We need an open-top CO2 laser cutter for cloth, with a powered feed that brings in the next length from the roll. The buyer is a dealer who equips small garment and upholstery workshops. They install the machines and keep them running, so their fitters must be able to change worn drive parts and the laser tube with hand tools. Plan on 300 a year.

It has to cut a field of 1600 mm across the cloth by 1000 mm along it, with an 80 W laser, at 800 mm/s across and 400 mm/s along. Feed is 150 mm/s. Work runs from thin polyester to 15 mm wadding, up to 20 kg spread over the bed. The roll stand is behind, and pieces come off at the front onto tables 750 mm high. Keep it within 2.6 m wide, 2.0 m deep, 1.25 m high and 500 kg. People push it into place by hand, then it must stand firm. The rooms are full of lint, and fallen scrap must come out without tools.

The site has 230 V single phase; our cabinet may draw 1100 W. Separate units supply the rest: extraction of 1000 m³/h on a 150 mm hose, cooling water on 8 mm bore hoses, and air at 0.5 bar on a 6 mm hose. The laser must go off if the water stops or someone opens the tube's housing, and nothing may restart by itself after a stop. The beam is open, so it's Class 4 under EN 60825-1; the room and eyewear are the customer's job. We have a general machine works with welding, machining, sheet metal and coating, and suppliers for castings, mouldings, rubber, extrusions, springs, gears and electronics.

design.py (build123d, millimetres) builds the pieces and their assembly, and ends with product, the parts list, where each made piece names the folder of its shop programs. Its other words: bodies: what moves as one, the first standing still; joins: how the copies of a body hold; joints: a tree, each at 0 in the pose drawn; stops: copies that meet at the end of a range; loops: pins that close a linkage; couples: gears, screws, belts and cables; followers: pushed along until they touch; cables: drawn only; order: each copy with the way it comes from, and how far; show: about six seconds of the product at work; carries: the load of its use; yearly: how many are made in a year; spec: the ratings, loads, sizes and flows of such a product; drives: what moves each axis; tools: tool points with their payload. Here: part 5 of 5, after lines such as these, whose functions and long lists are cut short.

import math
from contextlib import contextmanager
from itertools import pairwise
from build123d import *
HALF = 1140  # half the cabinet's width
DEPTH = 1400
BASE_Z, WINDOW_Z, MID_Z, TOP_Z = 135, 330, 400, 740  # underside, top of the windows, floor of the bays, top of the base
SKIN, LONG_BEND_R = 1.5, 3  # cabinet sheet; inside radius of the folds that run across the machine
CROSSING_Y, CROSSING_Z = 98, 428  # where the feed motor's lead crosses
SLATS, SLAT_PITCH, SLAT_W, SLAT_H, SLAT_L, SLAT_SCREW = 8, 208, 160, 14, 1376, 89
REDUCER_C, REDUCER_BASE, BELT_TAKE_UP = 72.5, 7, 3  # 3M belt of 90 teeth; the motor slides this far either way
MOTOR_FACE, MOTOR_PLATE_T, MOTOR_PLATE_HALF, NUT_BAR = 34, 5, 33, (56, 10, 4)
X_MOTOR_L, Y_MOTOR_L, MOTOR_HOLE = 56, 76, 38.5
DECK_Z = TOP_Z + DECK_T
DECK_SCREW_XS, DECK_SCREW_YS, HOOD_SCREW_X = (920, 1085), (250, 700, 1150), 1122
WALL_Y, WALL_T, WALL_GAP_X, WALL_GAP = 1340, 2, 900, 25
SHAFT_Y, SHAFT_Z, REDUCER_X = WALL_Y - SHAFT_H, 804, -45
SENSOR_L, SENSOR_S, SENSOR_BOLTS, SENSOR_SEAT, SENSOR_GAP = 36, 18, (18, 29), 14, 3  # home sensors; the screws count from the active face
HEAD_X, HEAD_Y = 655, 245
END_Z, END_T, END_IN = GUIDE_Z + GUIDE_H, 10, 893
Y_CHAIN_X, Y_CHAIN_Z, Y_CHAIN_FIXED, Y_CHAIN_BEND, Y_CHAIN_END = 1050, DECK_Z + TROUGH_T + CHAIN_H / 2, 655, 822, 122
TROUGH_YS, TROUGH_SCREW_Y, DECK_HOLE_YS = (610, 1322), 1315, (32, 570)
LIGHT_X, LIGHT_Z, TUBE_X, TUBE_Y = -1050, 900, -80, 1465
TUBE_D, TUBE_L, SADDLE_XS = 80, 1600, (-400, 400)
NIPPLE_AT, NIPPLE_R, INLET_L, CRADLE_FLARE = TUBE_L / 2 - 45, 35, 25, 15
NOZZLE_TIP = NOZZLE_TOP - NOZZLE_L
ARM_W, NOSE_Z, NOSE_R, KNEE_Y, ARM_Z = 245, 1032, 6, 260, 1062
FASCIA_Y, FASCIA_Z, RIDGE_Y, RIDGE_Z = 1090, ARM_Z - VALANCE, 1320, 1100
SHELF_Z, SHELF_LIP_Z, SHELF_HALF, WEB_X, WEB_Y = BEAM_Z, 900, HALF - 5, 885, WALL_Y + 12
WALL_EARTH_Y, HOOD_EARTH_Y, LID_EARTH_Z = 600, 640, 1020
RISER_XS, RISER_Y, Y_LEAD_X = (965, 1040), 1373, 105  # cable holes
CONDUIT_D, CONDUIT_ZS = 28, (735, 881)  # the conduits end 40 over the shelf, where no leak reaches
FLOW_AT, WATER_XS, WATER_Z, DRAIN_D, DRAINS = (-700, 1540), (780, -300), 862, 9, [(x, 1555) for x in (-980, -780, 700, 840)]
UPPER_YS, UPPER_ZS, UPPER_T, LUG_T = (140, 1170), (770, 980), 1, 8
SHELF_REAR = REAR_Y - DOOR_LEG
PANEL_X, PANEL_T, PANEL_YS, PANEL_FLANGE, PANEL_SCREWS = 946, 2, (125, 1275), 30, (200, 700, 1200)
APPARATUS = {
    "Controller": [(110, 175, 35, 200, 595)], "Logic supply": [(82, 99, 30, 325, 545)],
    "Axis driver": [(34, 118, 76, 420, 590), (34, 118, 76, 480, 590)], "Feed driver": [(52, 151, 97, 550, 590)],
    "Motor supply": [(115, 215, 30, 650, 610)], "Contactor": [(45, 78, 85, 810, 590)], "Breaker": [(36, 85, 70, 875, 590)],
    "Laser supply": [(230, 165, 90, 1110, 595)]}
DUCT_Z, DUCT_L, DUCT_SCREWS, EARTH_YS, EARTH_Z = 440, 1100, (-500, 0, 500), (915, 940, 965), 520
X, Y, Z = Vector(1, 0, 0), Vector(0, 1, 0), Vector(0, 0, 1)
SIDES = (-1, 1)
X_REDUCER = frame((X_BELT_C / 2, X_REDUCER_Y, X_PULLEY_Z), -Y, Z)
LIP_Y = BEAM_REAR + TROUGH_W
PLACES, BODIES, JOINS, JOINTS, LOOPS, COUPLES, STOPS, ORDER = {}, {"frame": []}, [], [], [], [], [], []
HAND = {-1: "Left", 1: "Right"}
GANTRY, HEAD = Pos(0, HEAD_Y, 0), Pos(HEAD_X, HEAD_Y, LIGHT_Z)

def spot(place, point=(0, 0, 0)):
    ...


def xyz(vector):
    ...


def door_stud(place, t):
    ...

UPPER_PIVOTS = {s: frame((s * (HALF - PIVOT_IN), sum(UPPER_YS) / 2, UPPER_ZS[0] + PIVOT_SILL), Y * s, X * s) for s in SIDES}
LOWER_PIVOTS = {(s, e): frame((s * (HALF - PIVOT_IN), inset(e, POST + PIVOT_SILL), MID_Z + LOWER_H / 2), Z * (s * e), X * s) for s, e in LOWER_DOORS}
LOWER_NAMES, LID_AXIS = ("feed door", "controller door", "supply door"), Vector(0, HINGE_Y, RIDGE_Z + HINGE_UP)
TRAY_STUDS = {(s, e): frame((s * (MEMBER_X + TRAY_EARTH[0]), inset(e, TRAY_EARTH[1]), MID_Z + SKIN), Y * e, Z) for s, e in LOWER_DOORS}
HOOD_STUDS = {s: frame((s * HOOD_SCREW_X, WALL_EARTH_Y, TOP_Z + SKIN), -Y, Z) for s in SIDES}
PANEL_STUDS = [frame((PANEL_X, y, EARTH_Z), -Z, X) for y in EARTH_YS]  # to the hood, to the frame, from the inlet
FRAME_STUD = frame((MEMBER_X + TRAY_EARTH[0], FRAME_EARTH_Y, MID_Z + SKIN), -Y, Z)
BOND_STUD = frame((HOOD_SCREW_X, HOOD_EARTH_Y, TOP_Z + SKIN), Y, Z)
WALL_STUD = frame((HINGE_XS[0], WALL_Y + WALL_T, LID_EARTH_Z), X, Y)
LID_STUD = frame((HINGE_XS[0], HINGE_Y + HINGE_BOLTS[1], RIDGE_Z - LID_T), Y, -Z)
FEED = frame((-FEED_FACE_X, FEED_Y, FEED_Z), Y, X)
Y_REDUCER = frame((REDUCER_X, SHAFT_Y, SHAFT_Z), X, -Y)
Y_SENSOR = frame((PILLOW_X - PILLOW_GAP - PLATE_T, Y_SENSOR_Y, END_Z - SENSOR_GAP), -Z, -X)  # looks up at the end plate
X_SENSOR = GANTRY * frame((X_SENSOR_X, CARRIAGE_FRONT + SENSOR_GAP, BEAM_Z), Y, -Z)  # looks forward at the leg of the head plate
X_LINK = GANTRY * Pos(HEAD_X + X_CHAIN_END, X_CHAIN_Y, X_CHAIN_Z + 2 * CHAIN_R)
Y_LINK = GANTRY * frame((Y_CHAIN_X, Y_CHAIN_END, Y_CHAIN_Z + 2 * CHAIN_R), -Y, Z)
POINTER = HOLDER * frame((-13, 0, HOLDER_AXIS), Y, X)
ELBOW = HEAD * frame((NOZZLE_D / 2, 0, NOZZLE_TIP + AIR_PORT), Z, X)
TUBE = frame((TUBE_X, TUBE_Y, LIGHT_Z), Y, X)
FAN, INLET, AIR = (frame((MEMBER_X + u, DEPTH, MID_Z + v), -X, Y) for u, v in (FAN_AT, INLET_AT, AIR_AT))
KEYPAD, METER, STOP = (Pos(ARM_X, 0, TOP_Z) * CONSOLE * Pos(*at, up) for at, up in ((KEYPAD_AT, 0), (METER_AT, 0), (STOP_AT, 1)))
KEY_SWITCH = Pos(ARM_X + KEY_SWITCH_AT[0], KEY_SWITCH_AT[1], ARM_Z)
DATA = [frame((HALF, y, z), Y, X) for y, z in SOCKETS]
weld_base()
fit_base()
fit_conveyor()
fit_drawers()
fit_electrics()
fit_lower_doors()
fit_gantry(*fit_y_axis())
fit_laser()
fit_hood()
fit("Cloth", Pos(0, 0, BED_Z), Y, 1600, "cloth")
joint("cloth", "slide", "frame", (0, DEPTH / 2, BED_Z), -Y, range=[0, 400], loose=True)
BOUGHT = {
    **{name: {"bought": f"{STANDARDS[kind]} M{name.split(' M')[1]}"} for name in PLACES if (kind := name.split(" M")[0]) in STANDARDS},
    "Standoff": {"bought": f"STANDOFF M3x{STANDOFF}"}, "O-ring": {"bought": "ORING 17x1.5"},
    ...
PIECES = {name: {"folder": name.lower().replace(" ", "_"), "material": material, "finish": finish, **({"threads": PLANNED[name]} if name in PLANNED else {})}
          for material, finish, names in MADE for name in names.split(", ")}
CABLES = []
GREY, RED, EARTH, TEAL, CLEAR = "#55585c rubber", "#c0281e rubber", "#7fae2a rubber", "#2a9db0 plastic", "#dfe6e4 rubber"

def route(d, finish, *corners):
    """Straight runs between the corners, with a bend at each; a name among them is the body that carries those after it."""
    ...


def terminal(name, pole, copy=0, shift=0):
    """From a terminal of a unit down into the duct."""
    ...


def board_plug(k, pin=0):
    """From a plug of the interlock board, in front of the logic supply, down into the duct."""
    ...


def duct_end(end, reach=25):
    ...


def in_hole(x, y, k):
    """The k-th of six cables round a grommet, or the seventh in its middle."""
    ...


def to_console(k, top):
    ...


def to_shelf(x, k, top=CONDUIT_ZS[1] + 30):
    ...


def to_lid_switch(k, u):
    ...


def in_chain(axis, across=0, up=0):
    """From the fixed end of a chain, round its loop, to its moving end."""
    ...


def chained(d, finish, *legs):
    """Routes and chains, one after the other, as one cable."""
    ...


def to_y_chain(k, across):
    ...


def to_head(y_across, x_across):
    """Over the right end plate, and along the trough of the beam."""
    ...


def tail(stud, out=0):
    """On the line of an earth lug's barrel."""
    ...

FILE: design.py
def wire_earth():
    def strap(a, *way, to):
        route(3, EARTH, tail(a), tail(a, 22), *way, tail(to, 22), tail(to))

    hood, base, mains = PANEL_STUDS
    route(3, EARTH, spot(INLET, (0, 8, -26)), spot(INLET, (0, 8, -110)), (PANEL_X + 20, EARTH_YS[2] + 30, DUCT_Z + 20), tail(mains, 22), tail(mains))
    strap(base, (spot(FRAME_STUD).X, EARTH_YS[1], DUCT_Z + 25), tail(FRAME_STUD, 60) + Z * 60, to=FRAME_STUD)
    hole = in_hole(Y_CHAIN_X, DECK_HOLE_YS[1], 5)
    strap(hood, (hole.X + 8, EARTH_YS[0], DUCT_Z + 40), (hole.X + 8, hole.Y, DUCT_Z + 40), hole + Z * 700, hole + Z * (DECK_Z + 22),
          (hole.X + 40, hole.Y, DECK_Z + 22), (hole.X + 40, tail(BOND_STUD, 22).Y, DECK_Z + 8), to=BOND_STUD)
    for name, (key, place) in zip(LOWER_NAMES, LOWER_PIVOTS.items()):
        strap(TRAY_STUDS[key], tail(TRAY_STUDS[key], 22) + Z * 60, name, spot(place, (0, 30, -30)) - Z * 70, to=door_stud(place, SKIN))
    for s, place in UPPER_PIVOTS.items():
        strap(HOOD_STUDS[s], (s * (HOOD_SCREW_X - 30), WALL_EARTH_Y - 50, DECK_Z + 30), f"{HAND[s]} arm door".lower(), spot(place, (0, 25, -10)) - Y * 70, to=door_stud(place, UPPER_T))
    strap(WALL_STUD, tail(WALL_STUD, 22) + Y * 90, "lid", tail(LID_STUD, 50) - Z * 40, to=LID_STUD)

def wire():
    def link(d, finish, a, b):
        route(d, finish, *terminal(*a), *terminal(*b)[::-1])

    for axis, d, across in (("X", 9, -4.5), ("X", 9, 4.5), ("Y", 12, 0)):  # the runs of the chains with their loops
        chained(d, "black plastic", in_chain(axis, across))
    route(6, GREY, spot(INLET, (0, -8, -26)), (spot(INLET).X, DEPTH - 70, spot(INLET).Z - 8), duct_end(1), *terminal("Breaker", 3)[::-1])
    wire_earth()
    for a, b in ((("Breaker", 0), ("Contactor", 3)), (("Breaker", 1), ("Logic supply", 0)), (("Contactor", 1), ("Motor supply", 8)), (("Contactor", 2), ("Laser supply", 0))):
        link(6, GREY, a, b)
    for pole, driver in enumerate((("Axis driver", 3, 0), ("Axis driver", 3, 1), ("Feed driver", 5))):
        link(5, RED, ("Motor supply", pole), driver)
        link(4, GREY, ("Controller", 9 + pole), (driver[0], 0, *driver[2:]))
    link(4, RED, ("Logic supply", 1), ("Controller", 8))
    link(4, GREY, ("Controller", 7), ("Laser supply", 2))
    link(3, GREY, ("Contactor", 4), ("Logic supply", 1, 0, 5))
    link(3, GREY, ("Contactor", 5), ("Controller", 5))
    route(4, RED, *terminal("Logic supply", 2), *board_plug(0)[::-1])
    route(3, GREY, *board_plug(3), *terminal("Laser supply", 3)[::-1])
    for s, finish in zip(SIDES, (RED, GREY)):
        route(2, finish, *terminal("Logic supply", 4, shift=2 * s), duct_end(1), spot(FAN, (2 * s, -60, -60)), spot(FAN, (2 * s, -38, -SKIN - 25)))
    under = NOSE_Z - 70
    route(1.5, RED, *board_plug(2), *to_lid_switch(1, -9))
    route(3, RED, *to_lid_switch(5, 9)[::-1], *to_console(0, under), spot(STOP, (4, 0, -75)), spot(STOP, (4, 0, -47)))
    route(3, RED, spot(STOP, (-4, 0, -47)), spot(STOP, (-4, 0, -70)), spot(KEY_SWITCH, (4, 0, -75)), spot(KEY_SWITCH, (4, 0, -47)))
    route(3, RED, *terminal("Contactor", 0), *to_console(1, under - 6), spot(KEY_SWITCH, (-4, 0, -100)), spot(KEY_SWITCH, (-4, 0, -47)))
    route(5, GREY, *terminal("Controller", 0), *to_console(2, under), spot(KEYPAD, (0, 0, -60)), spot(KEYPAD, (0, 0, -26)))
    route(4, GREY, *terminal("Laser supply", 10), *to_console(3, under), spot(METER, (12, 0, -60)), spot(METER, (12, 0, -28)))
    for k, socket in enumerate(DATA):
        route(4, GREY, *terminal("Controller", 1 + k), *to_console(4 + k, spot(socket).Z), spot(socket, (-55, 0, -35)), spot(socket, (0, 0, -35)), spot(socket, (0, 0, -22)))
    route(5, "black rubber", spot(DATA[1], (0, 0, -8)), spot(DATA[1], (0, 0, 70)), (HALF + 50, 200, MID_Z), (HALF + 110, 260, 2.5), (HALF + 330, 300, 2.5))  # the data lead at the side
    outlet = spot(FEED, (0, -48, -135))
    route(7, "black rubber", *terminal("Feed driver", 2), duct_end(-1, 20), (PANEL_X - 30, CROSSING_Y, CROSSING_Z), (outlet.X, CROSSING_Y, CROSSING_Z), outlet - Z * 80, outlet)
    outlet, lead = spot(Y_REDUCER, (MOTOR_FACE + Y_MOTOR_L + 4, REDUCER_C, 0)), SHAFT_Z + REDUCER_C
    route(6, "black rubber", *terminal("Axis driver", 1, 1), *to_shelf(RISER_XS[1], 4, lead + 45), (RISER_XS[1] - 50, RISER_Y - 20, lead + 45),
          (RISER_XS[0] - 40, RISER_Y - 20, lead), (Y_LEAD_X + 90, RISER_Y - 20, lead), (Y_LEAD_X + 50, RISER_Y + 10, lead), (Y_LEAD_X, RISER_Y + 10, lead), (Y_LEAD_X, SHAFT_Y, lead), outlet)
    for s in SIDES:
        top = Vector(FLOW_AT[0] + 4 * s, FLOW_AT[1], SHELF_Z + 48)
        lip = Vector(0, SHELF_REAR - 10 + 1.5 * s, SHELF_Z + 2)
        route(2, GREY, *board_plug(1, s), *to_shelf(RISER_XS[1], 2.5 + s / 3), (RISER_XS[1] - 30, RISER_Y + 40, CONDUIT_ZS[1] + 30),
              lip + X * RISER_XS[0], lip + X * (top.X + 50), top + Vector(30, 20, 25), top + Z * 25, top)
        route(2, GREY, *board_plug(2, s), *to_lid_switch(s / 3, -3 * s))
    anode, cathode = (spot(TUBE, (0, TUBE_D / 2 + 13, s * (TUBE_L / 2 - 120))) for s in (1, -1))
    _, h, _, y, z = APPARATUS["Laser supply"][0]
    hole, outlet = in_hole(RISER_XS[0], RISER_Y, 1), Vector(PANEL_X + 40, y + 90, z + h / 2)
    route(5, RED, outlet, outlet + Z * 30, hole + Z * (outlet.Z + 30), hole + Z * (CONDUIT_ZS[1] + 50), hole + Vector(-50, 10, CONDUIT_ZS[1] + 50),
          hole + Vector(-130, 15, CONDUIT_ZS[1] - 10), anode + Vector(70, -50, 50), anode + Z * 50, anode)  # away from the signal leads, with a drip loop
    route(3, "black rubber", spot(METER, (-12, 0, -28)), spot(METER, (-12, 0, -60)), *to_console(6, under)[::-1], *to_shelf(RISER_XS[1], 6, CONDUIT_ZS[1] + 55),
          (RISER_XS[1] - 60, RISER_Y - 27, CONDUIT_ZS[1] + 55), (RISER_XS[0] - 70, RISER_Y - 27, SHELF_Z + 20), (cathode.X, RISER_Y - 22, SHELF_Z + 20), cathode + Vector(0, -50, 20), cathode + Z * 20, cathode)
    hole, beside, below = in_hole(Y_CHAIN_X, DECK_HOLE_YS[1], 0), Y_CHAIN_X + 25, spot(Y_SENSOR, (SENSOR_L, 0, SENSOR_S / 2))
    route(3, GREY, *terminal("Controller", 3), *to_y_chain(0, 0)[:5], (beside, hole.Y + 30, DECK_Z + 3), (beside, WALL_Y - 7, DECK_Z + 3),
          (below.X, WALL_Y - 7, DECK_Z + 3), (below.X, below.Y, DECK_Z + 3), below)
    start, outlet = spot(Y_LINK, (30, 5, 0)), spot(GANTRY * X_REDUCER, (MOTOR_FACE + X_MOTOR_L + 4, REDUCER_C, 0))
    chained(6, "black rubber", [*terminal("Axis driver", 1, 0), *to_y_chain(1, 5)], in_chain("Y", 5),
            ["Y", start, start + Vector(0, -22, 0), start + Vector(0, -22, 80), outlet + Vector(0, -22, 52), outlet - Y * 22, outlet])
    start, behind = spot(Y_LINK, (30, 0, -3)), spot(X_SENSOR, (SENSOR_L, 0, SENSOR_S / 2))
    chained(3, GREY, [*terminal("Controller", 4), *to_y_chain(4, 0)], in_chain("Y", 0, 3),
            ["Y", start, start + Vector(0, -16, 0), start + Vector(-10, -16, 80), spot(GANTRY, (END_IN - 20, LIP_Y + 8, start.Z + 80)),
             spot(GANTRY, (END_IN - 20, LIP_Y + 8, behind.Z)), behind + Y * 30, behind])
    back = spot(POINTER)
    chained(3, "black rubber", [*board_plug(4), *to_y_chain(3, 0)], in_chain("Y", 0, -3), to_head(0, 3), in_chain("X", 3),
            ["X", spot(X_LINK, (30, 3, 0)), spot(X_LINK, (55, 3, 0)), spot(HEAD, (20, 50, 45)), spot(HEAD, (-45, 18, 28)), spot(HEAD, (-50, 18, -55)), back + Vector(-9, 0, 10), back])
    port = spot(ELBOW, (19, 0, 10))
    chained(6, TEAL, [spot(AIR, (0, 0, -28)), spot(AIR, (0, 0, -80)), (Y_CHAIN_X + 6, PANEL_YS[1] - 30, 670), (Y_CHAIN_X + 6, DECK_HOLE_YS[1] + 50, 670),
                      in_hole(Y_CHAIN_X, DECK_HOLE_YS[1], 2) + Z * 690, *to_y_chain(2, -5)[3:]], in_chain("Y", -5), to_head(-5, -3), in_chain("X", -3),
            ["X", spot(X_LINK, (30, -3, 0)), spot(X_LINK, (75, -3, 0)), spot(HEAD, (55, 15, 30)), spot(HEAD, (42, 0, -30)), "focus", port + Z * 35, port])
    inlet, outlet = spot(TUBE, (0, WATER_Z - LIGHT_Z, NIPPLE_AT + INLET_L)), spot(TUBE, (0, NIPPLE_R, -NIPPLE_AT))
    feed, back = (Vector(x, SHELF_REAR - 28, WATER_Z) for x in WATER_XS)
    flow = Vector(*FLOW_AT, WATER_Z)
    route(11, CLEAR, feed, (feed.X, inlet.Y, WATER_Z), inlet)
    route(11, CLEAR, outlet, outlet + Z * 60, (outlet.X, flow.Y, outlet.Z + 60), (outlet.X, flow.Y, WATER_Z), flow - X * 40)
    route(11, CLEAR, flow + X * 40, (back.X - 120, flow.Y, WATER_Z), back + Vector(-60, -52, 0), back - Y * 52, back)


wire()

product = {
    "name": "CO2 laser cloth cutter with mesh conveyor",
    "yearly": 300,
    "pieces": PIECES | BOUGHT,
    "bodies": BODIES,
    "joins": JOINS,
    "joints": JOINTS,
    "stops": STOPS,
    "loops": LOOPS,
    "couples": COUPLES,
    "followers": [{"joint": "plunger", "between": ["Switch plunger-1", "Lid striker-1"], "toward": 1}],
    "drives": [
        {"joint": "X", "by": ["X motor-1", "X motor rotor-1"], "rated": 80, "peak": 135, "speed": 800},
        {"joint": "Y", "by": ["Y motor-1", "Y motor rotor-1"], "rated": 130, "peak": 270, "speed": 400},
        {"joint": "feed", "by": ["Feed motor-1", "Feed motor output-1"], "rated": 12, "peak": 30, "speed": 143}],
    "tools": [{"on": "Nozzle-1", "at": [HEAD_X, HEAD_Y, LIGHT_Z + NOZZLE_TIP], "payload_kg": 0}],  # the work lies on the mesh; the beam is open, class 4
    "cables": CABLES,
    "order": ORDER,
    "carries": [{"on": [f"Bed slat-{k + 1}" for k in range(SLATS)], "newtons": 200}],
    "show": [
        {"move": {"X": -1100}, "seconds": 1.4, "steady": True},
        {"move": {"Y": 560}, "seconds": 1.4, "steady": True},
        {"move": {"X": 0}, "seconds": 1.4, "steady": True},
        {"move": {"Y": 0}, "seconds": 1.4, "steady": True},
        {"move": {"feed": 115, "cloth": 120}, "seconds": 0.9, "steady": True}],
    "spec": {"size": [2 * HALF, None, RIDGE_Z], "grams": 405000, "volts": 230, "watts": 1100,  # the mass is an estimate
             "flows": [{"of": "air", "bar": 0.5, "in": xyz(spot(ELBOW, (17, 0, 10))), "out": xyz(spot(HEAD, (0, 0, NOZZLE_TIP + 0.5))), "bore": 2}]},
}
